Subject: Robot arm for panel handling in our clean rooms

Hello,

We build lines that move thin flat panels between trays, and we want our own six-axis robot arm with a flat vacuum hand. People now carry the panels, and they bring in dust and break corners. We expect to need 400 arms a year.

The arm must carry 7 kg at its flange, the hand included, and reach 908 mm from the shoulder axis to the wrist centre. Panels weigh up to 2 kg and cover the whole hand. They are carried flat, from above or below, and are sometimes turned over. To keep pace we need at least 250°/s at the waist, 280°/s at the shoulder and 320°/s at the elbow. The waist must turn at least 210° each way, as trays also stand behind the arm. Positions should repeat within ±0.05 mm.

It goes on a floor or hangs from a ceiling, on four M12 bolts in a 205 mm square. The base stands in the middle of a 380 mm gap between conveyors. Arm and hand together may weigh 80 kg. Other tools must fit, so the flange follows ISO 9409-1-31.5-4-M5.

The room is ISO class 5. We can supply a suction line of 30 L/min, and air at 0.54 MPa. Our drive cabinet gives 200 V and 2 kW for the whole arm. The first three axes need hard stops that hold the full torque of their drives.

Our fitters must be able to take off the forearm without pulling cables out of the rest of the arm.

Arm and hand should cost us no more than €12,000 to make, without the cabinet. Processes and suppliers are up to you.

Regards,
Line equipment purchasing

The designer's answer:

**What the load asks of the shoulder**

The worst case is the arm stretched out level. The 7 kg at the flange, 85 mm beyond the wrist centre, gives 7 × 9.81 × 0.993 = 68 N m at the shoulder. The arm's own links add about 120 N m, an estimate until castings are weighed. So J2 must hold some 190 N m all day.

A 750 W motor of 2.4 N m on an 80:1 gear gives 2.4 × 80 × 0.8 = 154 N m, which is too little. At 100:1 it gives 192 N m, with nothing in hand. I take 1 kW and 3.2 N m at 80:1, for 205 N m. At 321°/s the motor turns at 4280 rpm. Its 4 N m brake holds 4 × 80 = 320 N m.

Repeatability rules out gears with backlash, so all six axes get strain wave reducers with their own cross roller bearings.

**Six axes and one way for the cables**

In a clean room the cables belong inside. The route for the harness decides the layout as much as the torques do.

Link lengths are 435 mm for the upper arm, then 470 mm along the forearm with a 50 mm offset. The reach is 435 + √(470² + 50²) = 908 mm, with the elbow at 6°.

*Waist.* A motor on the axis under the gear would fit the height but block the bore. I stand a 750 W motor beside the axis, 115 mm away, and drive a hollow size 32 gear by belt at 1:1. Fourteen leads and hoses, 25.6 mm across as a bundle, rise through a 30 mm guide tube. The motor cover ends 166 mm from the axis; the gap allows 190.

*Shoulder.* A J2 motor outside the left ear would stick out by another 138 mm. Instead it lies inside the upper arm's barrel, coupled straight to the gear. The other end of the arm runs on a hollow spigot, which the motor's tail enters. Between the 80 mm square motor and the 113.4 mm bush, a segment 56.7 − 40 = 16.7 mm high stays free for the harness.

*Elbow.* A 112 mm motor in line with a 43 mm gear makes 155 mm, and the elbow barrel is 149 mm wide. So the 400 W motor sits across the upper arm, and a belt runs up the left ear. The right ear takes a support bearing and the harness. J3 gives 1.3 × 80 × 30/25 × 0.76 = 95 N m. The payload needs 7 × 9.81 × 0.555 = 38 N m, and forearm and wrist about 25.

*Wrist.* A J6 motor in the wrist head would be 88 mm long before its gear, while the flange stands only 85 mm from the tilt axis. Both wrist motors therefore lie across the forearm, with a belt along each cheek. J6 goes on through a shaft on the tilt axis and a pair of mitre gears. The price is that tilting the wrist also turns J6, which the controller must correct. J4, J5 and J6 each have the same 100 W motor.

J5 gives 0.32 × 80 × 0.7 = 18 N m; I allow 16.2. The hand needs about 4.4 N m and a 2 kg panel 2 × 9.81 × 0.343 = 6.7 N m. A compact 7 kg tool may have its centre 16.2 / 68.7 = 0.236 m from the tilt axis, which is 151 mm ahead of the flange.

I keep the twist of the leads under 360° a metre. At 240° of waist travel, 0.67 m must lie free, so the harness makes a loop round the room of the base. J4's slack lies round its motor and back along the forearm.

**A waist that turns further than one turn**

I give the waist ±240°. A fixed lug can't stop a range above 360°. The shoulder's lug therefore pushes a loose steel dog along a slot in the base, until the dog meets a buffer at ±241°. If the robot hangs, the dog drops 1 mm and slides on the shoulder.

The buffers of J1 and J2 are soft aluminium blocks of 8.2 × 12 mm section. At about 105 N/mm² they yield at 10.3 kN, or 780 N m at 75.5 mm radius. The drives peak at 433 and 395 N m, so the buffers hold them, and are renewed after a crash. Rubber of that size would be crushed by the drive alone. A soft aluminium buffer also stops the elbow when it straightens; a urethane ring stops it when it folds.

**Castings for 400 a year**

The upper arm cut from solid would start as a block of about 606 × 192 × 196 mm, or 62 kg. Dies for thirteen different housings and covers would weigh on only 400 arms a year, and the €12,000 must already pay for six motors and six reducers. I choose sand castings in A356, with 1.2° draft, 7 mm walls in the upper arm, 5.5 mm in the forearm tube and 4 mm in most covers. Machining is kept to seats, joint faces, pockets and holes. One arm cover serves both sides, and so does one wrist cover.

The shoulder can't be one casting, since the arm enters from the right. Its right cheek is separate, on two dowels and four M6 screws.

Each gear locates its axis. The inner rings of the support bearings at J2, J3 and J5 can slide, so they don't fight it. The J2 output is held by eight M8 screws on an 88 mm circle: 395 / (8 × 0.044) = 1.1 kN each. At a friction of 0.15 that needs 7.5 kN of preload, and a class 8.8 M8 gives about 16.

Flat covers, brackets and the motor plates of J3 to J6 are laser cut. Pulleys are turned aluminium with milled teeth. The J3 sleeve, J5 trunnion, cross shaft and tool flange are turned C45. Acetal tubes guide the harness, and foam gaskets are die cut. The J1 motor's plate and carrier are thick bare aluminium, which leads its heat into the base. Motors, reducers, bearings, belts, seals and connectors are bought.

**Keeping dust in**

Every joint has a lip seal; on its right side, J5 relies on its sealed support bearing. The two large face seals run on polished stainless rings, as a casting would wear their lips. Covers seat on gaskets, foam tape or milled faces, and the suction line draws on the closed connector box and the hollow links.

**Holding a panel**

The hand is a milled aluminium plate with a shallow chamber under a 2 mm face. The face has 370 holes of 1.6 mm, 744 mm² in all. At 0.8 bar below the room that gives 60 N, three times the weight of a 2 kg panel. Two ejectors on the forearm keep the hoses short.

**Building it and taking it apart**

The arm grows from the base upward, and the harness is laid link by link. The J3 sleeve and J5 trunnion have play in their pilots: they settle in their bearings, and are tightened after the joint has been swung. The waist belt is tensioned with only the motor cover off.

Under the elbow cover, two coded connectors and two hose unions join the forearm's harness to the main one. Parted there, they let the forearm come off.

**Check against the brief**

- Payload 7 kg: to be tested. By estimate J2 needs 190 of its 205 N m with the load at the flange, and about 200 with it 151 mm ahead. The margin is thin, so the links must be weighed.
- Reach: met, 908 mm.
- Panel 2 kg: met for weight while flat, and for wrist torque. Its grip in fast sideways moves, on air at 0.54 MPa, is to be tested.
- Speeds: met by gearing: 288, 321 and 360°/s, with motors at 4850, 4280 and 5760 rpm.
- Waist travel: met, ±240°.
- Repeatability, and ISO class 5 with 30 L/min of suction: to be tested. The ejectors' silencers blow into the room, outside the suction; this is the first thing to measure. They need filters or an exhaust hose, which aren't in the model yet.
- Floor or ceiling, bolt square, flange standard: met, with four 14 mm holes at 205 mm, and four M5 threads on 31.5 mm.
- Gap: met, 166 mm to the motor cover, with the connector box and its plugs pointing along the gap.
- Mass: met, 70 kg, of which the hand and valves are an estimated 3 kg.
- 200 V: met. 2 kW: to be tested on the real cycle, since the motors add up to 2.45 kW if all run at rated power. The motion program must keep the total under 2 kW.
- Hard stops: met for drive torque at J1, at J2 and at the straightened elbow. There a 10 mm buffer yields at 8.2 kN, or 700 N m at 85 mm, against 178. The urethane ring of the folded elbow is to be tested at J3's peak of 178 N m. In a J2 runaway at full speed, the arm lands on the shoulder casting or its cable cover after about 3 mm of buffer stroke. This stays open: the J2 stops must move inward, or the shoulder be cut back, to free the full stroke.
- Turning panels over: not shown. On edge a panel hangs by friction alone: 19.6 / 60 asks for a coefficient of 0.33 before any acceleration, which bare aluminium doesn't ensure. The face needs a grippier surface or more open area. J6 can turn ±360°, but the hand's hoses run outside, so the user must set a narrower limit.
- Forearm removal: met for the main harness, which stays in place. The forearm's own leads must be drawn out of the elbow; the buyer has yet to say if that will do. It is also slow. The screws that hold the forearm lie inside its tube, so the wrist, its motors and the fork must come off first. The forearm's leads must also be taken out of their connector halves, which don't pass the 20 mm guide tube of J4.
- €12,000: not costed. Sand castings, one type of motor for J4 to J6 and covers that fit both sides serve it. Quotes for castings and bought parts must settle it before release.

design.py (build123d, millimetres) builds the pieces and their assembly, and ends with product, the parts list, where each made piece names the folder of its shop programs. Its other words: bodies: what moves as one, the first standing still; joins: how the copies of a body hold; joints: a tree, each at 0 in the pose drawn; after: joints that move first; stops: copies that meet at the end of a range; couples: gears, screws, belts and cables; followers: pushed along until they touch; cables: drawn only; order: each copy with the way it comes from, and how far; show: about six seconds of the product at work; stands: false if it is held, hung or bolted down; mounted: what a wall, door or bench holds; pushed: stays until it is moved on; yearly: how many are made in a year; spec: the ratings, loads, sizes and flows of such a product; drives: what moves each axis; tools: tool points with their payload; unit: two parts of one bought reducer or screw; tolerances: datums, sizes and fits that matter, by piece. Part 1 of 6:

FILE: design.py
"""Six-axis cleanroom robot arm, 7 kg, long arm, with a vacuum plate hand."""

import math
from dataclasses import dataclass, replace
from functools import cache

from build123d import *


# Each link is drawn in its own frame: z along the link, y along its pitch axis, to the robot's left.
UP, DOWN, FRONT, REAR, LEFT, RIGHT = (Vector(v) for v in [(0, 0, 1), (0, 0, -1), (1, 0, 0), (-1, 0, 0), (0, 1, 0), (0, -1, 0)])

# Axes
SHOULDER_Z, UPPER_ARM, ELBOW_OFFSET, FOREARM, FLANGE_Z = 400, 435, 50, 470, 85
J2, J3, J4, J5 = -11, 159, -3, -113
J1_LIMIT, J2_LIMITS, J3_LIMITS, J4_LIMIT, J5_LIMIT, J6_LIMIT = 240, (-110, 130), (0, 162), 200, 120, 360
BASE = SHOULDER = Location()
ARM = Pos(0, 0, SHOULDER_Z) * Rot(0, J2, 0)
ELBOW = ARM * Pos(0, 0, UPPER_ARM) * Rot(0, J3, 0)
FORE = ELBOW * Pos(-ELBOW_OFFSET, 0, 0) * Rot(0, 0, J4)
WRIST = FORE * Pos(0, 0, FOREARM) * Rot(0, J5, 0)
HAND = WRIST * Pos(0, 0, FLANGE_Z)

# Shop standards
DRAFT, LEAD_IN, GASKET, SHEET, COVER_WALL = 1.2, 0.5, 1, 2, 4
PITCH = {3: 0.5, 4: 0.7, 5: 0.8, 6: 1, 8: 1.25, 10: 1.5}
CLEARANCE = {3: 3.4, 4: 4.5, 5: 5.5, 6: 6.6, 8: 9}
CAP_HEAD = {3: 5.5, 4: 7, 5: 8.5, 6: 10, 8: 13}
HEX_KEY = {3: 2.5, 4: 3, 5: 4, 6: 5, 8: 6}
SUNK_HEAD = 2.24  # diameter of an ISO 10642 head, in thread diameters
FOAM, SPACER = 1.5, {3: (3.2, 5), 4: (4.3, 7)}  # a gasket is squeezed by a third, until its cover seats on a spacer ring round each screw
SEAL_GRIP, FACE_LIP = 0.3, 0.8  # a seal is oversize in its seat, and its lip undersize on the shaft; a face seal's lip is pressed down
CORD, O_GROOVE = 1.5, (1.15, 2.1)  # an O-ring's cord; depth and width of its groove in a face, which squeezes it by 23%
PORT_RING, PORT_RING_SEAT = (4, 1), 0.75  # bore and cord of the O-ring round a grease way that crosses a joint, and the depth of its seat
TAPE = (6, 3)  # width and free thickness of the foam tape that closes a slot of 2 mm

# Base
FOOT, FOOT_T, FOOT_R, FOOT_PITCH, FOOT_HOLE = 245, 20, 20, 205, 14
BASE_H, BARREL_R, COLLAR_R, COLLAR_H, BASE_ROOM_R = 213, 100, 112, 32, 91
SIDE_Y, SIDE_W, REAR_X, REAR_W, PORT_X, PORT_H = -88, 136, -116, 153, -138, 178.5
BOX_W, BOX_X, BOX_T, BOX_FLOOR, BOX_KNEE, BOX_TOP, BOX_BROW = 148, -208, 1.5, 24, 118, 181, -142
SOCKET_Y, SOCKET_Z, ROOF_HOLES = 30, 66, [(-131.5, 66), (-131.5, -66)]
SOCKET_TAIL, SOCKET_DEPTH, HARNESS_PLUG = (22, 40), 18, (8, 26)  # each socket feeds through to a latched plug of the harness, which reaches from and to these depths
BOX_LIP, POWER_KEY, SIGNAL_KEY = (PORT_X - 6, 10), 12, 0  # x and height of the floor's turned-up edge; where the coding rib of each socket stands
MOTOR_COVER_W, MOTOR_COVER_Z, MOTOR_COVER_SIDE, MOTOR_COVER_DEPTH = 132, (10, 208), 60, 77
J1_FACE, J1_DECK_T, J1_LEDGE, J1_BELT_Z, J1_CENTRES = 190, 10, 143, 166, 115
CARRIER_T, CARRIER_X, CARRIER_HOLES_X, CARRIER_HOLES_Y = 20, (41, 52, 57), 44, (-52, -30)  # half widths of its opening, its root and its arms
CARRIER_END = -J1_CENTRES - 28
J1_SCREW_BOSS = 14  # under each of the two flange screws that stand between the strands of the belt
HATCH, HATCH_RECESS, BOTTOM_PLATE_W = (144, 148, 30), 6, 168
MOTOR_WINDOW, BOX_WINDOW = (-53, 53, 19, 185, 8), (-60, 60, 38, 166, 10)  # left, right, bottom, top, corner
TIE_DOWNS = [(-103, 63), (-103, -63)]  # for lashing in transport, not for hoisting: the robot hangs from the lifting pads of its shoulder
HARNESS_Z, RELIEF_Y, RELIEF_END, RELIEF_H, RELIEF_PITCH = 96, -52, -95, 76, 32  # strain relief bracket: y and x of its leg, its height, the pitch of its screws
LAND_Y, LAND_Z, EARTH_Z = (57, 67), (40, 146), (118, 96)  # the lands beside the rear window: their edge and their screws; heights of the two earth screws

# Shoulder
DECK_R, DECK_Z, HUMP_W, HUMP_Z = 99, (214.5, 252), 108, 274
EAR, EAR_IN, LEFT_EAR_Y, RIGHT_EAR_Y = (97, 68, 100), 78, 124, 116  # top radius, bottom radius, their distance
PAD_X, PAD_Z, PAD_HOLES_Y, PAD_HOLES_Z, NIPPLE_BOSS = 77, (247, 332), (88, 103), 297, (32, 24, 17)
PAD_Y, PAD_CORNER, EAR_FLAT_W = RIGHT_EAR_Y - 3, (-66, 256), 56  # the side of each lifting pad, and a thread in it; the flat on top of the left ear
NIPPLE_PITCH = 1  # DIN 71412, M10 x 1; the head of the J2 shaft screw passes its core hole
J2_FACE, J1_WEB_Z, CHEEK_FLOOR, CHEEK_RIM, SPIGOT_BORE = 106, 248, 88, 14, 118
J1_NIPPLE_R, J1_NIPPLE_RECESS, J1_WAY_Z = 88, (16, 3), 243
J2_OUTLET, J2_OUTLET_Y = 35, 112  # the J2 grease plug in the left ear's rim, in degrees behind the top
CHEEK_EARTH_AT, EARTH_BOSS = (52, 333), (12, 3)  # the shoulder's earth screw; diameter and height of its boss
DUCT_X, DUCT_Y, DUCT_R, CHANNEL_X = 49, 48, 24, 16  # half sizes of the cable duct in the deck
DECK_CLIP_HOLES, CLIP_SPAN = [(-90, 26), (-90, -26), (-82, 0), (90, 0)], 30

# Upper arm
ARM_R, ARM_Y, BODY_Y, BACK_X, ARM_WALL = 96, 76, 72, -91, 7
ARM_FRONT = [(0, 74), (60, 62), (100, 49), (140, 37), (200, 21), (262, 8)]  # height, x of the front corners
ARM_CROWN, FORK_EAR, FORK_TILT, FORK_RIM_Y, FORK_RIB_Y, FORK_RIB_INSET = 12, (75, 58, 176), 12, 98, 62, 9
BACK_PLATE_Z, BACK_PLATE_W = (24, 237), 134
FIXTURE_PADS = [(20, 135, 20, 16), (-77, 112, 16, 180)]  # x, height, radius, and the angle at which its square end faces the edge
SIDE_THREAD, EAR_CLAMP_V = (-70, 80), -118  # a thread in the arm's left side; the threads for a harness clamp in the right fork ear, from the elbow axis
BACK_WINDOW, J3_MOTOR_WINDOW, FORK_POCKET_INSET, BEARING_SHOULDER = (-49, 49, 62, 220, 10), (64, 68, 6), 13, 8
J2_WEB_Y, J2_BEARING_Y, FORK_FLOOR_Y, FORK_CAST_Y, FORK_RIM, J3_BELT_Y = 40, -50, 84, 86.5, 7, 104
FEED_RIBS = [(-80, 42, 22), (-87.5, 263, 12)]  # x, height, diameter: ribs across the inside of the back, which feed the casting's heavy right side
STOP_X, STOP_Y, STOP_Z, STOP_WALL = (-94, -76), (62, 86), (422, 440), 10

# Elbow
ELBOW_R, ELBOW_Y, NOSE_Z, CROWN_SEAM_Z, CROWN_HEEL_Z, CROWN_HEEL_X, HEEL_R, HEEL_LEAN = 72.5, 74.5, 100, 10, -68, 56, 16, 6
NOSE = (54, 45, 59)  # half height, half width at the corners, half width at the middle
J3_WEB_Y, J3_BEARING_Y, J4_FACE, J4_LEDGE, J4_BELT_Z, J4_CENTRES = 38, -56, 70, 37, 47, 57
J4_DECK_T, J4_WAY_Z, SADDLE_Y, AXIS_HOLE = 12, 64, 54, 10

# Forearm and wrist
TUBE_Z, TUBE_END, TUBE_PAD_X, FORK_COLLAR = (101, 272), (51, 52, 64), -56, 8
CHEEK_R, CHEEK_IN, CHEEK_RIM_Y, CROTCH_Z, HATCH_Z, HATCH_X = 48, 37, 50, 386, 318, 50
CHEEK_FLOOR_Y, WRIST_BELT_Y, J5_CENTRES, J6_CENTRES, J5_WEB_Y, J6_FACE = 43, 55.5, 159, 111, 17, 46
J5_BEARING_Y, J5_SEAT_Y, CROTCH_OPENING, CROTCH_PLATE = -38.5, -46, (76, 58, 4), (94, 67, 3)
TUBE_WALL, TUBE_BORES, J4_WEB_Z, FORK_BORE, WRIST_BORE = 5.5, (48, 70), 113, 66, 30
CHEEK_POCKET, WRIST_MOTOR_WINDOW, HAND_WINDOW = (39, 32, 177, 6), (44, 44, 3), (58, 40, 6)
HAND_COVER, HAND_COVER_H = (70, 66, 6), 11
WRIST_R, WRIST_Y, BEVEL_TEETH, BEVEL_MODULE, BEVEL_SEAT = 35.5, 35.5, 20, 1, 21.5
J6_PORT_X, J6_PORT_FACE, PLUG_WASHER, J6_PLUG_L = 33, 12.5, (6.2, 10, 1), 8  # each J6 grease plug seats by its head, on a copper ring in a spot face
TOOL_PILOT, TOOL_RECESS, TOOL_CIRCLE, TOOL_PIN = 40, 20, 31.5, 5  # ISO 9409-1-31.5-4-M5

# Hard stops, each just behind the controller's limit. A lug runs in a slot round the gear at J1 and J2; at J1 it pushes a dog, for more than a turn
# The buffers of J1, J2 and the straightened J3 are soft aluminium: they bear the drives' peak torque, upset in a crash with less force than a lug bears, and are then renewed
OVERRUN, LUG_R, LUG_ANGLE, J1_LUG_H, J2_LUG_H = 1, (71.5, 79.5), 40, 11.5, 18
GEAR_POCKET, SLOT_R, SLOT_CORNER = 144, 80, 5.2
BUFFER_R, BUFFER_ANGLE, BUFFER_H = (71.4, 79.6), 24, 12  # yields at 10 kN; upset by half
DOG_R, DOG_ANGLE, DOG_H = (71.2, 79.8), 30, 23.5
DOG_TRAVEL = J1_LIMIT + OVERRUN - 180 + (LUG_ANGLE + DOG_ANGLE) / 2
STRAIGHT_STOP, STRAIGHT_LUG = (-85, 68, 23), (7, 25)  # the buffer's seat under a lug of the elbow; how far the lug reaches behind and above it
STRAIGHT_BUFFER, BUFFER_SHANK = (10, 16), (5, 8)  # diameters and lengths; upset by 7 mm, it takes 90 J and ends at 18 kN
FOLD_STOP, FOLD_BUFFER = (-32.5, 60.5, 87), (8, 20, 9)  # meets the rib of the left fork ear
J5_STOP_X, J5_STOP_H, J5_PAD = 42, 9.5, (8, 4)  # the pads meet the nose cap

# Hand
ADAPTER_X, ADAPTER_T, BAR_W, BAR_T, BAR_L = (-30, 31), 12, 70, 8, 136
PLATE_Z, PLATE_W, PLATE_X, FACE_T, FACE_HOLE, FACE_PITCH, FACE_GRID = (97, 419), 96, 21, 2, 1.6, 8, (10, 37)
BAR_THREADS = {6: [(24, 42), (24, 86)], 4: [(12, 86)]}  # spare threads in the bar, each with its mirror image
CHAMBER_W, CHAMBER_RIB, CHAMBER_DEPTH, PORTS_Z = 76, 4, 8, 172  # the rib carries the middle of the suction face

# Crowns of the side covers: height at the edge, its radius, full height, and how far in that is reached
SHOULDER_CROWN, ARM_COVER_CROWN, WRIST_CROWN = (12, 6, 13.5, 45), (8.5, 6, 21.5, 54), (7.5, 5, 15, 44)
WRIST_EAR, WRIST_COVER_END = (CHEEK_R, CHEEK_R + 0.4, 230), TUBE_Z[1] + FORK_COLLAR + 1.5 - FOREARM


@dataclass(frozen=True)
class Motor:
    """A flanged AC servo motor with brake and absolute encoder"""
    watts: int
    torque: float
    holding: float  # of the brake
    square: float
    body: float
    brake: float
    encoder: float
    pilot: float
    circle: float
    screw: int
    flange: float
    shaft: float
    shaft_l: float
    grams: int
    flank_sockets: tuple = ()  # where along its flank the power and the encoder socket stand, if they aren't on the brake

    @property
    def length(self):
        return self.body + self.brake + self.encoder

    @property
    def holes(self):
        return circle(self.circle, 4, 45)


@dataclass(frozen=True)
class Reducer:
    """A strain wave gear of a catalogue size, in a short housing with its cross roller bearing and the bearings and seals of its input shaft, as built to a robot maker's order.
    The input side is at z = 0, the output face at z = length"""
    size: int
    ratio: int
    flange: float
    flange_t: float
    pilot: float
    length: float
    output: float
    fixed: tuple  # bolt circle, count, thread
    moving: tuple
    shaft: float
    bore: float
    stub: float
    grams: int
    dowel: tuple  # diameter and length; it stands on the output's bolt circle
    input_ways: tuple = (0, 0, 0)  # grease ways: circle, count, first angle
    output_ways: tuple = (0, 0, 0)
    flange_ways: tuple = ()  # the angles of ways that stand between the screws of the flange
    flange_ring: float = 0  # the bore of the O-ring in each face that closes a grease room
    output_ring: float = 0
    dowel_in_link: bool = False  # the dowel is pressed into the link on the bench, over an anvil, and slips into the gear; else the other way round
    bearings: tuple = ()  # number and z of the ball bearings that carry the input shaft, in the order of INPUT_BEARINGS; a cam that sits on a motor's shaft has none


@dataclass(frozen=True)
class Pulley:
    """A round-toothed (HTD) pulley with one flange, which lies under z = 0"""
    teeth: int
    pitch: int
    width: float
    bore: float
    set_screw: tuple

    @property
    def tip(self):
        return round(self.teeth * self.pitch / math.pi - {5: 1.14, 3: 0.76}[self.pitch], 2)

    @property
    def groove(self):
        """Diameter of the grooves, and of the circle through their centres."""
        d, depth = {5: (3.2, 2.16), 3: (1.9, 1.25)}[self.pitch]
        return d, self.tip - 2 * depth + d

    @property
    def tip_radius(self):
        """Opens each groove from its widest point outward."""
        return {5: 0.55, 3: 0.3}[self.pitch]

    @property
    def flange(self):
        return math.ceil(self.tip + 4), 1.5 if self.pitch == 5 else 1


MOTOR_1000 = Motor(1000, 3.2, 4, 80, 104, 16, 18, 70, 90, 6, 8, 19, 36, 4100, (-18, -40))
MOTOR_750 = Motor(750, 2.4, 2.4, 80, 88, 16, 18, 70, 90, 6, 8, 19, 36, 3500)
MOTOR_400 = Motor(400, 1.3, 1.3, 60, 78, 17, 17, 50, 70, 5, 7, 14, 27, 1800)
MOTOR_100 = Motor(100, 0.32, 0.32, 40, 58, 15, 15, 30, 46, 3, 5, 8, 17, 700)
BALL_BEARINGS = {688: (8, 16, 5), 698: (8, 19, 6), 6802: (15, 24, 5), 6902: (15, 28, 7), 6706: (30, 37, 4), 6806: (30, 42, 7), 6709: (45, 55, 6), 6809: (45, 58, 7)}
INPUT_BEARINGS = ("input", "tail")  # they straddle the cam: the first in the input cover, the second in the output
INPUT_HUB, INPUT_SHOULDER, INPUT_SEAL_ROOM, INPUT_GAP = 2, 1, 3, 0.5  # the wall round such a bearing, the shoulder for each ring, the room for the seal, the gap to what turns
HAT_32 = Reducer(32, 100, 142, 24, 112, 48, 115, (131, 12, 6), (88, 8, 8), 45, 36, 34, 4500, (6, 12), output_ways=(102, 2, 221), dowel_in_link=True, bearings=((6809, 0), (6709, 36.5)))
HAT_32_J2 = replace(HAT_32, ratio=80, input_ways=(68, 2, 0), output_ways=(0, 0, 0), flange_ways=(90 + J2_OUTLET,), flange_ring=115, bearings=())  # driven directly: 321 degrees a second at 4280 rpm
CUP_25 = Reducer(25, 80, 107, 7, 86, 43, 67, (96, 10, 5), (48, 8, 6), 14, 0, 20, 1900, (5, 12), (76, 2, 0), bearings=((6902, 0), (6802, 27.5)))
HAT_20 = Reducer(20, 80, 90, 17, 60, 34, 72, (82, 12, 3), (62, 8, 4), 30, 24, 28, 1380, (4, 10), flange_ways=(90, 270), dowel_in_link=True, bearings=((6806, 0), (6706, 26.5)))
CUP_17 = Reducer(17, 80, 76, 5, 60, 26, 42, (68, 8, 3), (27, 6, 5), 8, 0, 12, 680, (4, 10), (51, 2, 0), output_ring=36, bearings=((698, 1), (688, 11)))
HAT_14 = Reducer(14, 50, 70, 14, 50, 27, 54, (63, 8, 3), (46, 8, 3), 8, 0, 37, 520, (3, 10), (24, 2, 0), flange_ring=52, output_ring=24, dowel_in_link=True, bearings=((688, 0), (688, 18.5)))
J1_MOTOR_PULLEY, J1_PULLEY = Pulley(40, 5, 17, MOTOR_750.shaft, (4, 8)), Pulley(40, 5, 17, HAT_32.shaft, (4, 5))
J3_MOTOR_PULLEY, J3_PULLEY = Pulley(25, 5, 12, MOTOR_400.shaft, (4, 6)), Pulley(30, 5, 12, CUP_25.shaft, (4, 6))
SMALL_PULLEY, J4_PULLEY = Pulley(36, 3, 7, MOTOR_100.shaft, (3, 6)), Pulley(44, 3, 7, HAT_20.shaft, (3, 4))
J6_PULLEY = replace(SMALL_PULLEY, teeth=34)  # on the cross shaft: 720 degrees a second at 5780 rpm of the motor
KEYS = {19: (6, 2.5), 14: (5, 2), 45: (6, 1.5), 30: (4, 1.2)}  # shaft: width of its key, and how far that stands out (DIN 6885; low keys in the hollow shafts)
FLAT = 0.5  # depth of the flat for a set screw
J2_BEARING, J3_BEARING, J5_BEARING, SHAFT_BEARING = (130, 165, 18), (65, 85, 10), (50, 65, 7), BALL_BEARINGS[698]
J2_SEAL, J3_SEAL, J3_OUTPUT_SEAL, J4_SEAL, FACE_SEAL = (135, 165, 7), (68, 85, 7), (86, 100, 7), (72, 95, 7), (160, 174, 6)  # slim seals, made to order
J5_SEAL, J6_SEAL, CROSS_SHAFT_SEAL = (60, 66, 4), (54, 58, 3), (8, 16, 5)
TRACK, TRACK_T, TRACK_FLAT, WEAR_SLEEVE = (160, 178), 0.8, 74, (134, 135, 8)  # hard tracks for the lips that would else run on a casting
DOG_STEP_R, DOG_STEP = TRACK_FLAT - 1, 1.5  # the step in the waist dog's top, through which the track's flat passes
J1_GUIDE, J4_GUIDE, J2_GUIDE = (30, 35, 64, 100), (20, 23, 54, 68), (113.4, 117.9, 138, 42)  # bore, outside, flange, length
GUIDE_FLANGE_T, TRUNNION_PILOT, TRUNNION_CIRCLE = 3, 36, 43
TRUNNION_RING, TRUNNION_GROOVE = 33.5, (33.6, -6, -4)  # the bore of the trunnion's O-ring; its groove's diameter, from and to
SLEEVE_FLOAT, TRUNNION_FLOAT = 0.4, 0.2  # play of their pilots: each settles in its support bearing, in line with the gear, before its screws are tightened
J1_PLATE_T, J3_PLATE_T, SMALL_PLATE_T, SLOT_TRAVEL = 12, 5, 3, 4
JOURNAL_GRIP, BORE_PLAY = 0.005, 0.01  # the cross shaft turns under a standing load, so its inner rings are tight (k5) and its outer rings slide (H7)
SLIP, CAST_SLIP = 0.02, 0.05  # a pilot is under size (g6), and more so in aluminium, which grows when warm (f6)
IN_LINE, PROBED, TURNED_OVER = 0.03, 0.05, 0.1  # zones round a gear's axis: a seat bored in one set-up with it; the same on the gantry, or bored after probing that axis; any other from the far side
HOUSING_GRIP = {J2_BEARING: 0.08, J3_BEARING: 0.04, J5_BEARING: 0.03}  # a bored casting grips an outer ring by this (P7), against a shoulder; it stays tight to 65 C
END_FLOAT = 1.5  # each gear locates its axis, so the inner ring of the support bearing slides, and stands this far from its shoulder
SPOT_FACE, DOWEL_PLAY, DOWEL_PROUD = 1.5, 0.1, 4.5  # depth of a spot face; play of a dowel in the piece that comes off, which lets that settle on its pilot or bearing
GREASE_WAY, GREASE_PORT, ORIGIN_GROOVE = 3, 6, 6  # a way's bore, a port's thread, the width of an origin groove
CLAMP, CLAMP_T, CLAMP_PITCH, CLAMP_FEET, CLAMP_RISE = (37, 29, 14), 1.5, 54, 68, 18  # harness clamp: width, height and length outside; height of the harness in it
WRAP_GRIP = 0.3  # how far the wrap in a clamp presses into the leads
POST, ELBOW_POST_L, TIE, TIE_BACK = (8, 80, 4, 7), 100, (4.8, 1.2), 8  # tie post: diameter, length, thread and its length; a cable tie's width and thickness, and how far from the post's end it lies
INLINE, UNION = (20, 11, 26), (11, 32)  # a mated pair of inline connectors; diameter and length of a hose union
BULKHEAD = (12, 1, 14, 20)  # a bulkhead hose union: its thread, the pitch and length of that, and how deep its inner collet lies


# ---------------------------------------------------------------- outlines and machined features

def circle(d, count, start=0.0):
    """Points on a bolt circle."""
    return [(d / 2 * math.cos(a), d / 2 * math.sin(a)) for a in (math.radians(start + 360 * k / count) for k in range(count))]


def corners(u, v):
    return [(u, v), (-u, v), (-u, -v), (u, -v)]


def paired(points):
    """Each point, and its mirror image across the middle."""
    return [(side * u, v) for u, v in points for side in ((1, -1) if u else (1,))]


def at_x(x, y=0, z=0):
    return Plane.YZ.shift_origin((0, y, z)).offset(x)


def at_y(y, x=0, z=0):
    return Plane.XZ.shift_origin((x, 0, z)).offset(-y)


def at_z(z, x=0, y=0):
    return Plane.XY.shift_origin((x, y, 0)).offset(z)


def on(plane, points):
    return tuple(plane.from_local_coords(p) for p in points)


def facing(point, out, x_dir=None):
    """A place whose z points along out."""
    return Plane(point, x_dir=x_dir or (UP if abs(Vector(out).X) > 0.9 else FRONT), z_dir=out).location


def hull(*circles):
    """The outline round circles (x, y, r) that are listed anticlockwise."""
    normals = []
    for (x0, y0, r0), (x1, y1, r1) in zip(circles, circles[1:] + circles[:1]):
        normals.append(math.atan2(y1 - y0, x1 - x0) - math.acos((r0 - r1) / math.hypot(x1 - x0, y1 - y0)))
    rim = lambda c, a: Vector(c[0] + c[2] * math.cos(a), c[1] + c[2] * math.sin(a))
    edges = []
    for k, c in enumerate(circles):
        a, b = normals[k - 1], normals[k]
        edges.append(Edge.make_three_point_arc(rim(c, a), rim(c, a + (b - a) % math.tau / 2), rim(c, b)))
        edges.append(Edge.make_line(rim(c, b), rim(circles[(k + 1) % len(circles)], b)))
    return Face(Wire(edges))


def panel(u0, u1, v0, v1, r):
    """A rectangle with round corners."""
    return hull((u1 - r, v1 - r, r), (u0 + r, v1 - r, r), (u0 + r, v0 + r, r), (u1 - r, v0 + r, r))


def centred(width, height, r):
    return panel(-width / 2, width / 2, -height / 2, height / 2, r)


def pear(ear, inset=0.0):
    top, bottom, distance = ear
    return hull((0, 0, top - inset), (0, -distance, bottom - inset))


def disc(d):
    return Face(Wire.make_circle(d / 2))


def polygon(points):
    """A closed outline; a third number rounds that corner."""
    face = Face(Wire.make_polygon([p[:2] for p in points]))
    for u, v, r in (p for p in points if len(p) == 3):
        face = face.fillet_2d(r, [face.vertices().sort_by_distance((u, v, 0))[0]])
    return face


def sector(inner, outer, half, corner=0):
    """A part of a ring, which reaches half degrees to each side of +x."""
    a, b = ([FRONT.rotate(Axis.Z, angle) * r for angle in (-half, 0, half)] for r in (inner, outer))
    face = Face(Wire([Edge.make_three_point_arc(*b), Edge.make_line(b[2], a[2]), Edge.make_three_point_arc(*a[::-1]), Edge.make_line(a[0], b[0])]))
    return face.fillet_2d(corner, face.vertices()) if corner else face


def barrel_section(size, inset=0.0):
    """The forearm's section: a slightly crowned top and bottom, and bulging sides."""
    high, corner, wide = (v - inset for v in size)
    a, b, c, d = corners(high - 2, corner)
    arcs = [(a, (0, wide), b), (b, (-high, 0), c), (c, (0, -wide), d), (d, (high, 0), a)]
    face = Face(Wire([Edge.make_three_point_arc(*arc) for arc in arcs]))
    return face.fillet_2d(max(11 - inset, 5), face.vertices())


def rod(start, out, d, length):
    return Solid.make_cylinder(d / 2, length, Plane(start, z_dir=out))


def turned(points, place=Location()):
    """A body of revolution from its half section (radius, height)."""
    return Solid.revolve(Plane.XZ * polygon(points), 360, Axis.Z).moved(place)


def drum(r, half, x=0, z=0):
    """A barrel along y, drafted from its middle; r is its radius at the ends."""
    waist = r + half * math.tan(math.radians(DRAFT))
    return turned([(0, -half), (r, -half), (waist, 0), (r, half), (0, half)], facing((x, 0, z), LEFT, DOWN))


@dataclass
class Recess:
    """A milled face or pocket: its floor, and how high its walls rise along out."""
    name: str
    floor: Face
    out: Vector
    rise: float

    def solids(self):
        return [Solid.extrude(self.floor, self.out * self.rise)]


@dataclass
class Seat:
    """A round milled or bored step. A fit is bored to IT7 and has a lead-in at its mouth.
    One that is in line gets its last cut from behind, in one set-up with the seat that shares its axis."""
    name: str
    centre: tuple
    out: Vector
    d: float
    rise: float
    fit: bool = False
    in_line: bool = False

    def solids(self):
        r = self.d / 2
        mouth = [(r, self.rise - LEAD_IN), (r + LEAD_IN, self.rise)] if self.fit else [(r, self.rise)]
        return [turned([(0, 0), (r, 0), *mouth, (0, self.rise)], facing(self.centre, self.out))]


@dataclass
class Spigot:
    """A round that is left standing in a milled ring, with a lead-in at its end."""
    name: str
    centre: tuple
    out: Vector
    d: float
    rise: float
    ring: float

    def solids(self):
        r, top = self.d / 2, self.rise
        return [turned([(r, 0), (self.ring / 2, 0), (self.ring / 2, top), (r - LEAD_IN, top), (r, top - LEAD_IN)], facing(self.centre, self.out))]


@dataclass
class BackFace:
    """A round face behind a wall, cut through the wall's bore; it looks away from out."""
    name: str
    centre: tuple
    out: Vector
    d: float
    depth: float

    def solids(self):
        return [rod(self.centre, -self.out, self.d, self.depth)]


@dataclass
class Holes:
    """Holes that go in at spots, against out: "drill", "ream", "tap" (d is the thread; fine is its pitch, if not coarse) or "counterbore" (which rises from spots)."""
    name: str
    kind: str
    spots: tuple
    out: Vector
    d: float
    depth: float
    fine: float = 0
    blind: bool = False

    @property
    def drilled(self):
        """The drill, and the depth to which it cuts its full size."""
        if self.kind == "tap":
            pitch = self.fine or PITCH[self.d]
            return round(self.d - pitch, 1), self.depth + 2 * pitch
        return (round(self.d - 0.2, 1), self.depth + 1) if self.kind == "ream" else (self.d, self.depth)

    def solids(self):
        if self.kind == "counterbore":
            return [rod(p, self.out, self.d, self.depth) for p in self.spots]
        r, (drill, deep) = self.d / 2, self.drilled
        step = [(r, -self.depth), (drill / 2, -self.depth)] if self.kind != "drill" else []
        return [turned([(0, 1), (r, 1), *step, (drill / 2, -deep), (0, -deep - 0.3 * drill)], facing(p, self.out)) for p in self.spots]


@dataclass
class Screws:
    """A group of like screws in a link's frame: their heads bear at spots and face out; grip is what they pass before the thread."""
    link: Location
    size: int
    length: float
    grip: float
    spots: tuple
    out: Vector
    standard: str = "ISO4762"

    def clearance(self, through=None):
        return Holes(f"holes for M{self.size}", "drill", self.spots, self.out, CLEARANCE[self.size], through or self.grip)

    def counterbores(self, rise, room=1.5):
        return Holes(f"counterbores for M{self.size}", "counterbore", self.spots, self.out, CAP_HEAD[self.size] + room, rise)

    def threads(self, depth=None):
        depth = depth or self.length - self.grip + 2 * PITCH[self.size]
        return Holes(f"threads M{self.size}", "tap", tuple(Vector(p) - self.out * self.grip for p in self.spots), self.out, self.size, depth)

    def copies(self):
        return [self.link * facing(p, self.out) * make_screw(self.standard, self.size, self.length) for p in self.spots]


def machine(features):
    """Takes machined features off the piece that is being built."""
    for feature in features:
        add(feature.solids(), mode=Mode.SUBTRACT)


def nearest(edges, *points):
    return [min(edges, key=lambda e: (e.center() - Vector(p)).length) for p in points]


def fixed_spots(reducer):
    return circle(reducer.fixed[0], reducer.fixed[1], 180 / reducer.fixed[1])


def moving_spots(reducer):
    return circle(reducer.moving[0], reducer.moving[1], 180 / reducer.moving[1])


def flange_way_spots(reducer):
    return [circle(reducer.fixed[0], 1, angle)[0] for angle in reducer.flange_ways]


def dowel_spot(reducer):
    return reducer.moving[0] / 2, 0


def dowel_hole(reducer, output, depth=DOWEL_PROUD + 0.5):
    """Clocks a link to the output of its gear"""
    face = Plane(output).offset(reducer.length)
    return Holes("hole for the gear's dowel", "ream", on(face, [dowel_spot(reducer)]), -face.z_dir, reducer.dowel[0] + (0 if reducer.dowel_in_link else DOWEL_PLAY), depth)


def origin_groove(centre, out, radius, depth=5, side=FRONT):
    """Notches the rim of a joint face down to radius. A gauge lies in the grooves of both links when the joint is at zero"""
    r = ORIGIN_GROOVE / 2
    return Recess("origin groove", facing(Vector(centre) - out * depth, out, side) * hull((radius + r, 0, r), (radius + 4 * r, 0, r)), out, depth)


def grease_port(port, depth):
    """A tapped port, drilled on toward the gear"""
    plane = Plane(port)
    return [Holes("thread for a grease plug", "tap", (plane.origin,), plane.z_dir, GREASE_PORT, 7.5),
            Holes("grease drilling", "drill", (plane.origin,), plane.z_dir, GREASE_PORT - PITCH[GREASE_PORT], depth, blind=True)]


def drilled_through(threads, wall):
    """Threads whose core hole goes on through the wall."""
    return [threads, Holes("core holes", "drill", threads.spots, threads.out, threads.drilled[0], wall + 0.5)]


def cast_lug(face, high, angle=LUG_ANGLE):
    """A stop lug on a joint face, with its stock"""
    return Solid.extrude(face * sector(LUG_R[0] - 2.5, LUG_R[1] + 2.5, angle / 2 + 2), Plane(face).z_dir * high)


def lug_machining(face, high, d):
    """Mills a joint face out to d, and leaves its stop lug standing."""
    centre, out = face.position, Plane(face).z_dir
    return [Seat("top of the stop lug", centre + out * high, out, 2 * LUG_R[1] + 12, 4), Spigot("seat of the seal track", centre, out, 2 * LUG_R[1], high, d),
            Recess("flanks of the stop lug", face * Rot(0, 0, 180) * sector(LUG_R[0] - 10.5, LUG_R[1] + 10.5, 180 - LUG_ANGLE / 2, 10.2), out, high)]


def stop_slot(floor, half, rise):
    """The slot in which a stop runs half degrees each way, with room for a buffer at each end"""
    return Recess("slot for the stop", floor * sector(SLOT_R - 20, SLOT_R, half + BUFFER_ANGLE + 0.2, SLOT_CORNER), Plane(floor).z_dir, rise)


def slot_buffers(floor, half):
    """The second is turned over, so that its round corner lies in the slot's."""
    middle = half + BUFFER_ANGLE / 2
    return [floor * Rot(0, 0, middle), floor * Rot(0, 0, -middle) * Pos(0, 0, BUFFER_H) * Rot(180, 0, 0)]


def fork_ear(y):
    """The plane of the upper arm's fork ears: its origin on the elbow axis, leaning with the ear."""
    return Plane((0, y, UPPER_ARM), x_dir=FRONT.rotate(Axis.Y, FORK_TILT), z_dir=RIGHT)


def seen_from(plane, out):
    """The place of a piece that lies on that plane and faces out, with its y along the plane's."""
    return Plane(plane.origin, x_dir=plane.y_dir.cross(out), z_dir=out).location


def local_spots(screws, place):
    """Where screws pass a flat piece that lies at place, in that piece's x and y."""
    return [tuple(Plane(place).to_local_coords(Vector(p)))[:2] for p in screws.spots]


# ---------------------------------------------------------------- where the drives lie, each in its link's frame

J1_REDUCER = Pos(0, 0, J1_FACE)
J1_MOTOR = facing((0, -J1_CENTRES, J1_LEDGE), UP, LEFT)
J2_REDUCER = facing((0, J2_FACE, SHOULDER_Z), RIGHT)
J2_OUTPUT = facing((0, J2_FACE, 0), RIGHT)
J2_MOTOR, HUB_WEB = facing((0, J2_WEB_Y, 0), LEFT, REAR), 8
J3_REDUCER = facing((0, FORK_FLOOR_Y + CUP_25.flange_t, UPPER_ARM), RIGHT, fork_ear(0).x_dir)
J3_OUTPUT = facing((0, FORK_FLOOR_Y + CUP_25.flange_t, 0), RIGHT)
J3_MOTOR = facing(fork_ear(FORK_FLOOR_Y).from_local_coords((0, -FORK_EAR[2])), LEFT, -fork_ear(0).y_dir)
J4_REDUCER, J4_OUTPUT = Pos(-ELBOW_OFFSET, 0, J4_FACE), Pos(0, 0, J4_FACE)
J4_MOTOR = facing((J4_CENTRES - ELBOW_OFFSET, 0, J4_LEDGE - SMALL_PLATE_T), UP, REAR)
J5_REDUCER = facing((0, CHEEK_FLOOR_Y + CUP_17.flange_t, FOREARM), RIGHT)
J5_OUTPUT = facing((0, CHEEK_FLOOR_Y + CUP_17.flange_t, 0), RIGHT)
J5_MOTOR = facing((0, CHEEK_FLOOR_Y, FOREARM - J5_CENTRES), LEFT, DOWN)
J6_REDUCER = Pos(0, 0, J6_FACE)
J6_MOTOR = facing((0, -CHEEK_FLOOR_Y, FOREARM - J6_CENTRES), RIGHT, DOWN)
J1_PLATE_SLOTS = paired([(49, 12), (49, -18)])  # across and along the belt; their screws face up, outside the base, under the motor cover
J3_PLATE_SLOTS, SMALL_PLATE_SLOTS = paired([(38, -25), (38, -2)]), corners(27, 13)
J1_LUG, J2_LUG = facing((0, 0, DECK_Z[0]), DOWN), facing((0, ARM_Y, 0), LEFT, UP)
J1_SLOT = facing((0, 0, J1_FACE), UP, REAR), DOG_TRAVEL + DOG_ANGLE / 2
J2_SLOT = at_y(ARM_Y + J2_LUG_H + 1, z=SHOULDER_Z).location * Rot(0, 0, 90 - sum(J2_LIMITS) / 2), (J2_LIMITS[1] - J2_LIMITS[0] + LUG_ANGLE) / 2 + OVERRUN
J1_TRACK, J2_TRACK = facing((0, 0, DECK_Z[0]), DOWN, LEFT), J2_LUG
J1_SEAL_Z, J2_SEAL_Y = DECK_Z[0] - TRACK_T - FACE_SEAL[2], ARM_Y + TRACK_T + FACE_SEAL[2]
J2_BUSH = at_y(-CHEEK_FLOOR, z=SHOULDER_Z).location
ARM_POST, ELBOW_POST = facing((22, J2_WEB_Y, 52.5), RIGHT), facing((-68, -31, J4_FACE - J4_DECK_T), DOWN)
FORE_POST = facing((0, HAT_20.moving[0] / 2, J4_WEB_Z), UP, RIGHT)

# Grease goes in at a nipple, or at one of two plugged ports, and the old grease leaves at the other port
J1_WAYS = [Vector(p).normalized() for p in circle(*HAT_32.output_ways)]
J1_NIPPLE = Pos(J1_WAYS[0] * J1_NIPPLE_R + UP * (DECK_Z[1] - J1_NIPPLE_RECESS[1]))
J1_PORTS = [facing(out * DECK_R + UP * J1_WAY_Z, out, UP) for out in J1_WAYS]
J2_OUT = UP.rotate(Axis.Y, -J2_OUTLET)
J2_PORT = facing(Vector(0, J2_OUTLET_Y, SHOULDER_Z) + J2_OUT * EAR[0], J2_OUT, LEFT)
J3_NIPPLE, J3_PORT = (J3_REDUCER * facing(p, DOWN) for p in circle(*CUP_25.input_ways))
J4_PORTS = [facing((-ELBOW_OFFSET, out.Y * NOSE[2], J4_WAY_Z), out) for out in (LEFT, RIGHT)]
J5_NIPPLE, J5_PORT = (J5_REDUCER * facing(p, DOWN) for p in circle(*CUP_17.input_ways))
J6_PORTS = [facing(out * J6_PORT_X, out) for out in (FRONT, REAR)]  # into the room of the mitre gears, which opens into the J6 gear


def bolted(link, place, z, points, size, length, grip, way=1):
    """Screws at points of a place's plane z, with their heads along (1) or against (-1) its axis."""
    plane = Plane(place).offset(z)
    return Screws(link, size, length, grip, on(plane, points), plane.z_dir * way)


def motor_screws(link, place, motor, length):
    return bolted(link, place, -motor.flange, motor.holes, motor.screw, length, motor.flange, -1)


def post_thread(post):
    return Holes("thread for a tie post", "tap", (post.position,), Plane(post).z_dir, POST[2], POST[3] + 2 * PITCH[POST[2]])


def slot_spots(slots):
    """Slots (across, along) in a motor's frame, whose x runs along the belt."""
    return [(v, u) for u, v in slots]


# ---------------------------------------------------------------- covers' places and all screws

MOTOR_COVER_MID, MOTOR_COVER_H = sum(MOTOR_COVER_Z) / 2, MOTOR_COVER_Z[1] - MOTOR_COVER_Z[0]
MOTOR_COVER = at_y(SIDE_Y - GASKET, z=MOTOR_COVER_MID).location
SHOULDER_COVER = at_y(-RIGHT_EAR_Y - GASKET, z=SHOULDER_Z).location
ARM_COVERS = [seen_from(fork_ear(out.Y * (FORK_RIM_Y + GASKET)), out) for out in (LEFT, RIGHT)]
WRIST_COVERS = [seen_from(at_y(out.Y * (CHEEK_RIM_Y + GASKET), z=FOREARM), out) for out in (LEFT, RIGHT)]
BOX_SLOPE = Vector(BOX_BROW - BOX_X, 0, BOX_TOP - BOX_KNEE).normalized()
BOX_LID = Plane(((BOX_X + BOX_BROW) / 2, 0, (BOX_KNEE + BOX_TOP) / 2), x_dir=RIGHT, z_dir=RIGHT.cross(BOX_SLOPE)).location
LID, LID_WINDOW, BOARD, BOARD_R, BOARD_T, STANDOFF_H = (134, 84), (104, 68), (96, 62), 2, 1.6, 8
BATTERY_BOARD = BOX_LID * Pos(0, 0, BOX_T - STANDOFF_H) * Rot(0, 180, 0)
BOARD_HOLES, CELLS_X, BOARD_PLUG_X = corners(43, 26), (-26, -6, 14), 36
MOTOR_COVER_HOLES = paired([(60, -88), (60, 0), (60, 88)])
SHOULDER_COVER_HOLES = paired([(0, 90), (73, 53), (85, -29), (61, -105), (0, -161)])
ARM_COVER_HOLES = paired([(0, 67), (64, -16), (53, -132), (0, -226)])
WRIST_COVER_HOLES = paired([(0, 43), (43, -70), (43, -180)])
WRIST_BOSSES, WRIST_BOSS_H = [(0, -65), (0, -150)], 16
EJECTOR_PLATE = WRIST_COVERS[1] * Pos(0, 0, WRIST_BOSS_H)
EJECTORS, EJECTOR, EJECTOR_BODY, SENSOR_PORT = [(-14, -108), (14, -108)], (20, 64, 24), 13, (-18, 14, 7)
BRACKET_Y, BRACKET_H, BRACKET_Z, BRACKET_T = -26, 108, (150, 348), 3
VALVE_BRACKET = seen_from(at_y(BRACKET_Y), RIGHT)
JUNCTION_BOX, JUNCTION_AT, SWITCH, SWITCH_AT = (46, 64, 32), (-135, 216), (30, 30, 26), (-112, 328)
FITTINGS_Z, FITTINGS_Y = 130, (-17, 0, 17)
PLATE_L = PLATE_Z[1] - PLATE_Z[0]
PLATE_FACE = seen_from(at_x(PLATE_X, z=sum(PLATE_Z) / 2), REAR)
PLATE_PORTS = on(at_x(ADAPTER_X[1] + BAR_T), paired([(12, PORTS_Z)]))
BOX_PORTS = on(at_x(BOX_X), [(0, SOCKET_Z + dz) for dz in (-22, 0, 22)])
CHEEK_DOWELS, FORK_DOWELS = paired([(36, 229)]), paired([(44, 0)])
STOP_MID = (sum(STOP_X) / 2, sum(STOP_Z) / 2)
CHEEK_CLAMP = at_y(-CHEEK_FLOOR, z=312).location
ARM_CLAMP = fork_ear(-FORK_FLOOR_Y).location * Pos(0, EAR_CLAMP_V)
TRUNNION_COLLAR = -J5_BEARING_Y - WRIST_Y + J5_BEARING[2] + END_FLOAT
CLAMP_HOLES = paired([(CLAMP_PITCH / 2, 0)])
BASE_CLAMP = facing((RELIEF_END - 11, RELIEF_Y, HARNESS_Z), LEFT, UP)
EARTHS = [facing((PORT_X, LAND_Y[1], z), REAR, RIGHT) for z in EARTH_Z]  # for the supply's earth, and for the lead that bonds the shoulder
CHEEK_EARTH = facing((CHEEK_EARTH_AT[0], -CHEEK_FLOOR - EARTH_BOSS[1], CHEEK_EARTH_AT[1]), RIGHT, REAR)

SCREWS = {
    "Bottom plate screw": Screws(BASE, 4, 10, SHEET, on(at_z(HATCH_RECESS - SHEET), corners(78, 42) + corners(40, 80)), DOWN, "ISO7380"),
    "J1 flange screw": bolted(BASE, J1_REDUCER, HAT_32.flange_t, fixed_spots(HAT_32), 6, 35, HAT_32.flange_t),
    "J1 motor screw": motor_screws(BASE, J1_MOTOR, MOTOR_750, 20),
    "Carrier screw": Screws(BASE, 6, 35, CARRIER_T, on(at_z(J1_LEDGE - CARRIER_T), paired([(CARRIER_HOLES_X, y) for y in CARRIER_HOLES_Y])), DOWN),
    "J1 plate screw": bolted(BASE, J1_MOTOR, J1_PLATE_T, slot_spots(J1_PLATE_SLOTS), 6, 25, J1_PLATE_T),
    "Motor cover screw": bolted(BASE, MOTOR_COVER, 7, MOTOR_COVER_HOLES, 4, 16, 7 + GASKET),
    "Relief screw": Screws(BASE, 4, 10, SHEET, on(at_x(PORT_X - SHEET, -LAND_Y[1], HARNESS_Z), [(0, RELIEF_PITCH / 2), (0, -RELIEF_PITCH / 2)]), REAR),
    "Base clamp screw": bolted(BASE, BASE_CLAMP, CLAMP_T, CLAMP_HOLES, 4, 8, CLAMP_T),
    "Earth screw": Screws(BASE, 4, 8, 1, tuple(place.position + REAR for place in EARTHS), REAR),
    "Left box screw": Screws(BASE, 4, 10, BOX_T, on(at_y(BOX_W / 2 + BOX_T, PORT_X + 7), [(0, 70), (0, 165)]), LEFT, "ISO7380"),
    "Right box screw": Screws(BASE, 4, 10, BOX_T, on(at_y(-BOX_W / 2 - BOX_T, PORT_X + 7), [(0, 70), (0, 165)]), RIGHT, "ISO7380"),
    "Roof screw": Screws(BASE, 4, 8, BOX_T + GASKET, on(at_z(BOX_TOP), ROOF_HOLES), UP),
    "Lid screw": bolted(BASE, BOX_LID, BOX_T, corners(60, 33), 4, 8, BOX_T),
    "Board screw": bolted(BASE, BATTERY_BOARD, BOARD_T, BOARD_HOLES, 3, 8, BOARD_T),
    "Socket screw": Screws(BASE, 3, 8, 3 + BOX_T, on(at_x(BOX_X - 3, z=SOCKET_Z), [(y + u, v) for y in (SOCKET_Y, -SOCKET_Y) for u, v in corners(16, 28)]), REAR),
    "J1 output screw": Screws(SHOULDER, 8, 20, J1_WEB_Z - J1_FACE - HAT_32.length, on(at_z(J1_WEB_Z), moving_spots(HAT_32)), UP),
    "Cable cover screw": Screws(SHOULDER, 4, 8, SHEET, on(at_z(HUMP_Z + SHEET), corners(44, 54)), UP, "ISO7380"),
    "J2 flange screw": bolted(SHOULDER, J2_REDUCER, HAT_32.flange_t, fixed_spots(HAT_32), 6, 35, HAT_32.flange_t),
    "Cheek screw": Screws(SHOULDER, 6, 25, 14, on(at_y(-EAR_IN - 14), paired([(26, 246), (45, 261)])), RIGHT),
    "Bush screw": replace(bolted(SHOULDER, J2_BUSH, GUIDE_FLANGE_T, circle(128, 3, 90), 3, 8, GUIDE_FLANGE_T), standard="ISO7380"),
    "Cheek clamp screw": bolted(SHOULDER, CHEEK_CLAMP, CLAMP_T, CLAMP_HOLES, 4, 8, CLAMP_T),
    "Cheek earth screw": bolted(SHOULDER, CHEEK_EARTH, 1, [(0, 0)], 4, 8, 1),
    "Pad plug": Screws(SHOULDER, 6, 10, 0, on(at_y(PAD_Y), [PAD_CORNER]), LEFT),

    "Shoulder cover screw": bolted(SHOULDER, SHOULDER_COVER, 7, SHOULDER_COVER_HOLES, 4, 16, 7 + GASKET),
    "J2 output screw": Screws(ARM, 8, 20, 9.5, on(at_y(J2_FACE - HAT_32.length - 9.5), moving_spots(HAT_32)), RIGHT),
    "J2 shaft screw": bolted(ARM, J2_MOTOR, MOTOR_1000.shaft_l + HUB_WEB, [(0, 0)], 5, 20, HUB_WEB),
    "J2 motor screw": motor_screws(ARM, J2_MOTOR, MOTOR_1000, 20),
    "Back plate screw": Screws(ARM, 4, 8, SHEET, on(at_x(BACK_X - SHEET), paired([(61, 32), (61, 130), (61, 229)])), REAR),
    "J3 flange screw": bolted(ARM, J3_REDUCER, 0, fixed_spots(CUP_25), 5, 14, CUP_25.flange_t, -1),
    "J3 motor screw": motor_screws(ARM, J3_MOTOR, MOTOR_400, 12),
    "J3 plate screw": bolted(ARM, J3_MOTOR, J3_PLATE_T, slot_spots(J3_PLATE_SLOTS), 4, 12, J3_PLATE_T),
    "Sleeve screw": Screws(ARM, 4, 12, 5, on(fork_ear(-FORK_FLOOR_Y - 5), circle(CUP_25.fixed[0], 6)), RIGHT),
    "Arm clamp screw": bolted(ARM, ARM_CLAMP, CLAMP_T, CLAMP_HOLES, 4, 8, CLAMP_T),
    "Ear plug": Screws(ARM, 4, 5, 0, on(fork_ear(FORK_FLOOR_Y), [(u, EAR_CLAMP_V) for u, _ in CLAMP_HOLES]), LEFT, "ISO4026"),
    "Left arm cover screw": bolted(ARM, ARM_COVERS[0], 5, ARM_COVER_HOLES, 4, 14, 5 + GASKET),
    "Right arm cover screw": bolted(ARM, ARM_COVERS[1], 5, ARM_COVER_HOLES, 4, 14, 5 + GASKET),
    "Stop block screw": Screws(ARM, 5, 25, 17, on(at_y(STOP_Y[1] - 17), [STOP_MID]), RIGHT),
    "J3 output screw": Screws(ELBOW, 6, 20, 10, on(at_y(J3_WEB_Y), moving_spots(CUP_25)), RIGHT),
    "Fold stop screw": replace(bolted(ELBOW, facing(FOLD_STOP, LEFT), FOLD_BUFFER[2], [(0, 0)], FOLD_BUFFER[0], 20, FOLD_BUFFER[2]), standard="ISO7380"),
    "J4 flange screw": bolted(ELBOW, J4_REDUCER, HAT_20.flange_t, fixed_spots(HAT_20), 3, 25, HAT_20.flange_t),
    "J4 motor screw": motor_screws(ELBOW, J4_MOTOR, MOTOR_100, 8),
    "J4 plate screw": bolted(ELBOW, J4_MOTOR, 0, slot_spots(SMALL_PLATE_SLOTS), 3, 10, SMALL_PLATE_T, -1),
    "Crown front screw": Screws(ELBOW, 4, 40, 32, on(at_z(CROWN_SEAM_Z - 32), [(-88, 42), (-88, -42)]), DOWN),
    "Crown heel screw": Screws(ELBOW, 4, 16, 8, on(at_z(CROWN_HEEL_Z - 8), [(44, 42), (44, -42)]), DOWN),
    "J4 output screw": Screws(FORE, 4, 16, J4_WEB_Z - J4_FACE - HAT_20.length, on(at_z(J4_WEB_Z), moving_spots(HAT_20)), UP),
    "Tube plug": Screws(FORE, 5, 8, 0, on(at_y(-NOSE[2] + 2), [(0, TUBE_Z[0] + 18)]), RIGHT),
    "Fork screw": Screws(FORE, 6, 20, 10, on(at_z(TUBE_Z[1] + 10), corners(33.5, 25)), UP),
    "Crotch cover screw": Screws(FORE, 4, 10, SHEET + GASKET, on(at_z(CROTCH_Z + GASKET + SHEET), corners(J5_STOP_X, 20)), UP, "ISO7380"),
    "J5 stop bolt": Screws(FORE, 4, 10, SHEET + GASKET, on(at_z(CROTCH_Z + GASKET + SHEET), paired([(J5_STOP_X, 0)])), UP, "stop bolt"),
    "Hand cover screw": Screws(FORE, 3, 12, 6, on(at_x(HATCH_X + 6, z=HATCH_Z), corners(28, 26)), FRONT),
    "J5 flange screw": bolted(FORE, J5_REDUCER, 0, fixed_spots(CUP_17), 3, 10, CUP_17.flange_t, -1),
    "J5 motor screw": motor_screws(FORE, J5_MOTOR, MOTOR_100, 8),
    "J5 plate screw": bolted(FORE, J5_MOTOR, SMALL_PLATE_T, slot_spots(SMALL_PLATE_SLOTS), 3, 8, SMALL_PLATE_T),
    "J6 motor screw": motor_screws(FORE, J6_MOTOR, MOTOR_100, 8),
    "J6 plate screw": bolted(FORE, J6_MOTOR, SMALL_PLATE_T, slot_spots(SMALL_PLATE_SLOTS), 3, 8, SMALL_PLATE_T),
    "Left wrist cover screw": bolted(FORE, WRIST_COVERS[0], 3, WRIST_COVER_HOLES, 3, 10, 3 + GASKET),
    "Right wrist cover screw": bolted(FORE, WRIST_COVERS[1], 3, WRIST_COVER_HOLES, 3, 10, 3 + GASKET),
    "Wrist cover plug": replace(bolted(FORE, WRIST_COVERS[0], WRIST_BOSS_H, WRIST_BOSSES, 4, 5, 0), standard="ISO4026"),
    "Bracket screw": Screws(FORE, 4, 10, BRACKET_T, on(at_x(TUBE_PAD_X - BRACKET_T, 3, 200), corners(12, 38)), REAR),
    "Junction box screw": bolted(FORE, VALVE_BRACKET * Pos(*JUNCTION_AT), -BRACKET_T, [(0, 22), (0, -22)], 4, 8, BRACKET_T, -1),
    "Switch screw": bolted(FORE, VALVE_BRACKET * Pos(*SWITCH_AT), -BRACKET_T, [(10, 10), (-10, -10)], 3, 10, BRACKET_T, -1),
    "Ejector plate screw": bolted(FORE, EJECTOR_PLATE, BRACKET_T, WRIST_BOSSES, 4, 8, BRACKET_T),
    "Ejector screw": bolted(FORE, EJECTOR_PLATE, BRACKET_T + EJECTOR_BODY, [(u, v + w) for u, v in EJECTORS for w in (-25, 25)], 3, 16, EJECTOR_BODY),
    "J5 output screw": Screws(WRIST, 5, 12, 5, on(at_y(J5_WEB_Y), moving_spots(CUP_17)), RIGHT),
    "Trunnion screw": Screws(WRIST, 3, 20, TRUNNION_COLLAR, on(at_y(-WRIST_Y - TRUNNION_COLLAR), circle(TRUNNION_CIRCLE, 6, 30)), RIGHT),
    "J6 flange screw": bolted(WRIST, J6_REDUCER, HAT_14.flange_t + 5, fixed_spots(HAT_14), 3, 25, HAT_14.flange_t + 5),
    "Tool flange screw": Screws(HAND, 3, 8, 3, on(at_z(J6_FACE + HAT_14.length + 3 - FLANGE_Z), moving_spots(HAT_14)), UP),
    "Adapter screw": Screws(HAND, 5, 12, 5, on(at_z(5), circle(TOOL_CIRCLE, 4, 45)), UP),
    "Bar screw": Screws(HAND, 6, 20, BAR_T, on(at_x(ADAPTER_X[1] + BAR_T, z=3), paired([(26, 0)])), FRONT, "ISO7380"),
    "Vacuum plate screw": Screws(HAND, 5, 14, BAR_T, on(at_x(ADAPTER_X[1] + BAR_T), paired([(24, PLATE_Z[0] + 9), (24, PLATE_Z[0] + 26)])), FRONT),
    "Face screw": replace(bolted(HAND, PLATE_FACE, FACE_T, paired([(43, 78 * k) for k in range(-2, 3)]), 3, 8, FACE_T), standard="ISO10642"),
}


# ---------------------------------------------------------------- base

@cache
def base_outside():
    lean = BASE_H * math.tan(math.radians(DRAFT))
    with BuildPart() as base:
        with BuildSketch():
            RectangleRounded(FOOT, FOOT, FOOT_R)
        extrude(amount=FOOT_T, taper=DRAFT)
        fillet(base.edges().group_by(Axis.Z)[-1], 3)
        add(turned([(0, 0), (COLLAR_R + 1, 0), (COLLAR_R, COLLAR_H, 4), (BARREL_R + lean - 1, COLLAR_H, 3), (BARREL_R, BASE_H, 2), (0, BASE_H)]))
        extrude(panel(-SIDE_W / 2 - lean, SIDE_W / 2 + lean, SIDE_Y - lean - 6, 0, 6), amount=MOTOR_COVER_Z[1], taper=DRAFT)
        rear = extrude(panel(REAR_X - lean, -20, -REAR_W / 2 - lean, REAR_W / 2 + lean, 14), amount=BASE_H - 1, taper=DRAFT, mode=Mode.PRIVATE)
        add(rear.fillet(3, rear.edges().group_by(Axis.Z)[-1]))
        extrude(panel(PORT_X - lean, -60, -BOX_W / 2 - lean - 1, BOX_W / 2 + lean + 1, 7), amount=PORT_H, taper=DRAFT)
        waist = BASE_H / 2 + 15
        fillet(nearest(base.edges(), (SIDE_W / 2 + 2, -74, waist), (-65, REAR_W / 2 + 2, waist), (-SIDE_W / 2 - 2, -REAR_W / 2 - 2, waist)), 3)
        fillet(nearest(base.edges(), (REAR_X, 0, PORT_H), (83, 75, FOOT_T)), 4)
    return base.part


@cache
def base_room():
    deck = J1_FACE - J1_DECK_T
    with BuildPart() as room:
        add(turned([(0, FOOT_T), (BASE_ROOM_R, FOOT_T, 4), (BASE_ROOM_R, deck, 8), (0, deck)]) & Solid.make_box(300, 300, 300, Plane((-150, SIDE_Y + 12, 0))))
        extrude(at_z(-1) * panel(-HATCH[0] / 2, HATCH[0] / 2, -HATCH[1] / 2, HATCH[1] / 2, HATCH[2]), amount=FOOT_T + 2)
        extrude(at_y(-30) * panel(*MOTOR_WINDOW), amount=62)
        extrude(at_x(-40) * panel(*BOX_WINDOW), amount=-105)
        extrude(at_z(30) * panel(REAR_X + 7, -20, -REAR_W / 2 + 7, REAR_W / 2 - 7, 12), amount=deck - 30)
        for x in (-CARRIER_HOLES_X, CARRIER_HOLES_X):  # ledges for the motor's carrier
            extrude(at_z(J1_LEDGE) * hull(*((x, y, 7) for y in CARRIER_HOLES_Y)), amount=40, mode=Mode.SUBTRACT)
        ring = turned([(HAT_32.pilot / 2 - 4, deck - 8), (HAT_32.flange / 2 + 2, deck - 8), (HAT_32.flange / 2 + 6, deck + 6), (HAT_32.pilot / 2 - 4, deck + 6)])
        add(ring - Solid.make_box(76, 100, 30, Plane((-38, -100, deck - 27))), mode=Mode.SUBTRACT)
        for u, v in sorted(fixed_spots(HAT_32), key=lambda spot: spot[1])[:2]:  # bosses in the belt's way through the ring, as deep as the ring
            extrude(at_z(ring.bounding_box().min.Z, u, v) * disc(J1_SCREW_BOSS), amount=ring.bounding_box().size.Z, taper=-DRAFT, mode=Mode.SUBTRACT)
    return room.part


@cache
def base_machining():
    lands = [Recess("land for the box", at_y(out.Y * BOX_W / 2) * panel(PORT_X - 30, PORT_X + 14, -20, PORT_H + 20, 10), out, 12) for out in (LEFT, RIGHT)]
    rear_land = panel(PORT_X - 30, PORT_X, *LAND_Z, 11)
    return [
        Recess("mounting face", at_z(0) * panel(-170, 150, -150, 150, 12), DOWN, 4),
        Recess("seat of the bottom plate", at_z(HATCH_RECESS) * centred(BOTTOM_PLATE_W + 2, BOTTOM_PLATE_W + 2, 36), DOWN, HATCH_RECESS),
        Recess("motor ledges", at_z(J1_LEDGE) * panel(-53, 53, -61, -21, 9), DOWN, 4),
        SCREWS["Bottom plate screw"].threads(), SCREWS["Carrier screw"].threads(),
        Seat("top rim", (0, 0, BASE_H), UP, 2 * BARREL_R + 24, 4),
        origin_groove((0, 0, BASE_H), UP, DECK_R - 2.5),
        Seat("seat of the face seal", (0, 0, J1_SEAL_Z), UP, FACE_SEAL[1], BASE_H - J1_SEAL_Z, True),
        Seat("way of the stop lug", (0, 0, J1_FACE + BUFFER_H), UP, 2 * SLOT_R, BASE_H - J1_FACE - BUFFER_H),
        Seat("reducer face", (0, 0, J1_FACE), UP, GEAR_POCKET, BASE_H - J1_FACE), stop_slot(*J1_SLOT, BUFFER_H),
        Recess("land for the box's roof", at_z(PORT_H) * panel(PORT_X - 30, PORT_X + 16, -100, 100, 10.2), UP, 4), SCREWS["Roof screw"].threads(),
        Seat("reducer pilot", (0, 0, J1_FACE - 20), UP, HAT_32.pilot, 20, True),
        SCREWS["J1 flange screw"].threads(),
        Holes("floor bolt holes", "drill", on(at_z(FOOT_T), corners(FOOT_PITCH / 2, FOOT_PITCH / 2)), UP, FOOT_HOLE, FOOT_T + 1),
        Holes("threads for lashing eyes", "tap", on(at_z(BASE_H - 1), TIE_DOWNS), UP, 10, 18),
        Recess("motor cover face", at_y(SIDE_Y) * panel(-SIDE_W / 2 - 10, SIDE_W / 2 + 10, -20, BASE_H + 20, 10), RIGHT, 40),
        SCREWS["Motor cover screw"].threads(), *lands, SCREWS["Left box screw"].threads(), SCREWS["Right box screw"].threads(),
        *(Recess("land for the strain relief and the earth", at_y(out.Y * LAND_Y[0]) * rear_land, out, BOX_W / 2 - LAND_Y[0]) for out in (LEFT, RIGHT)),
        SCREWS["Relief screw"].threads(), SCREWS["Earth screw"].threads(),
    ]


def make_base():
    with BuildPart() as base:
        add(base_outside())
        add(base_room(), mode=Mode.SUBTRACT)
        machine(base_machining())
    return base.part
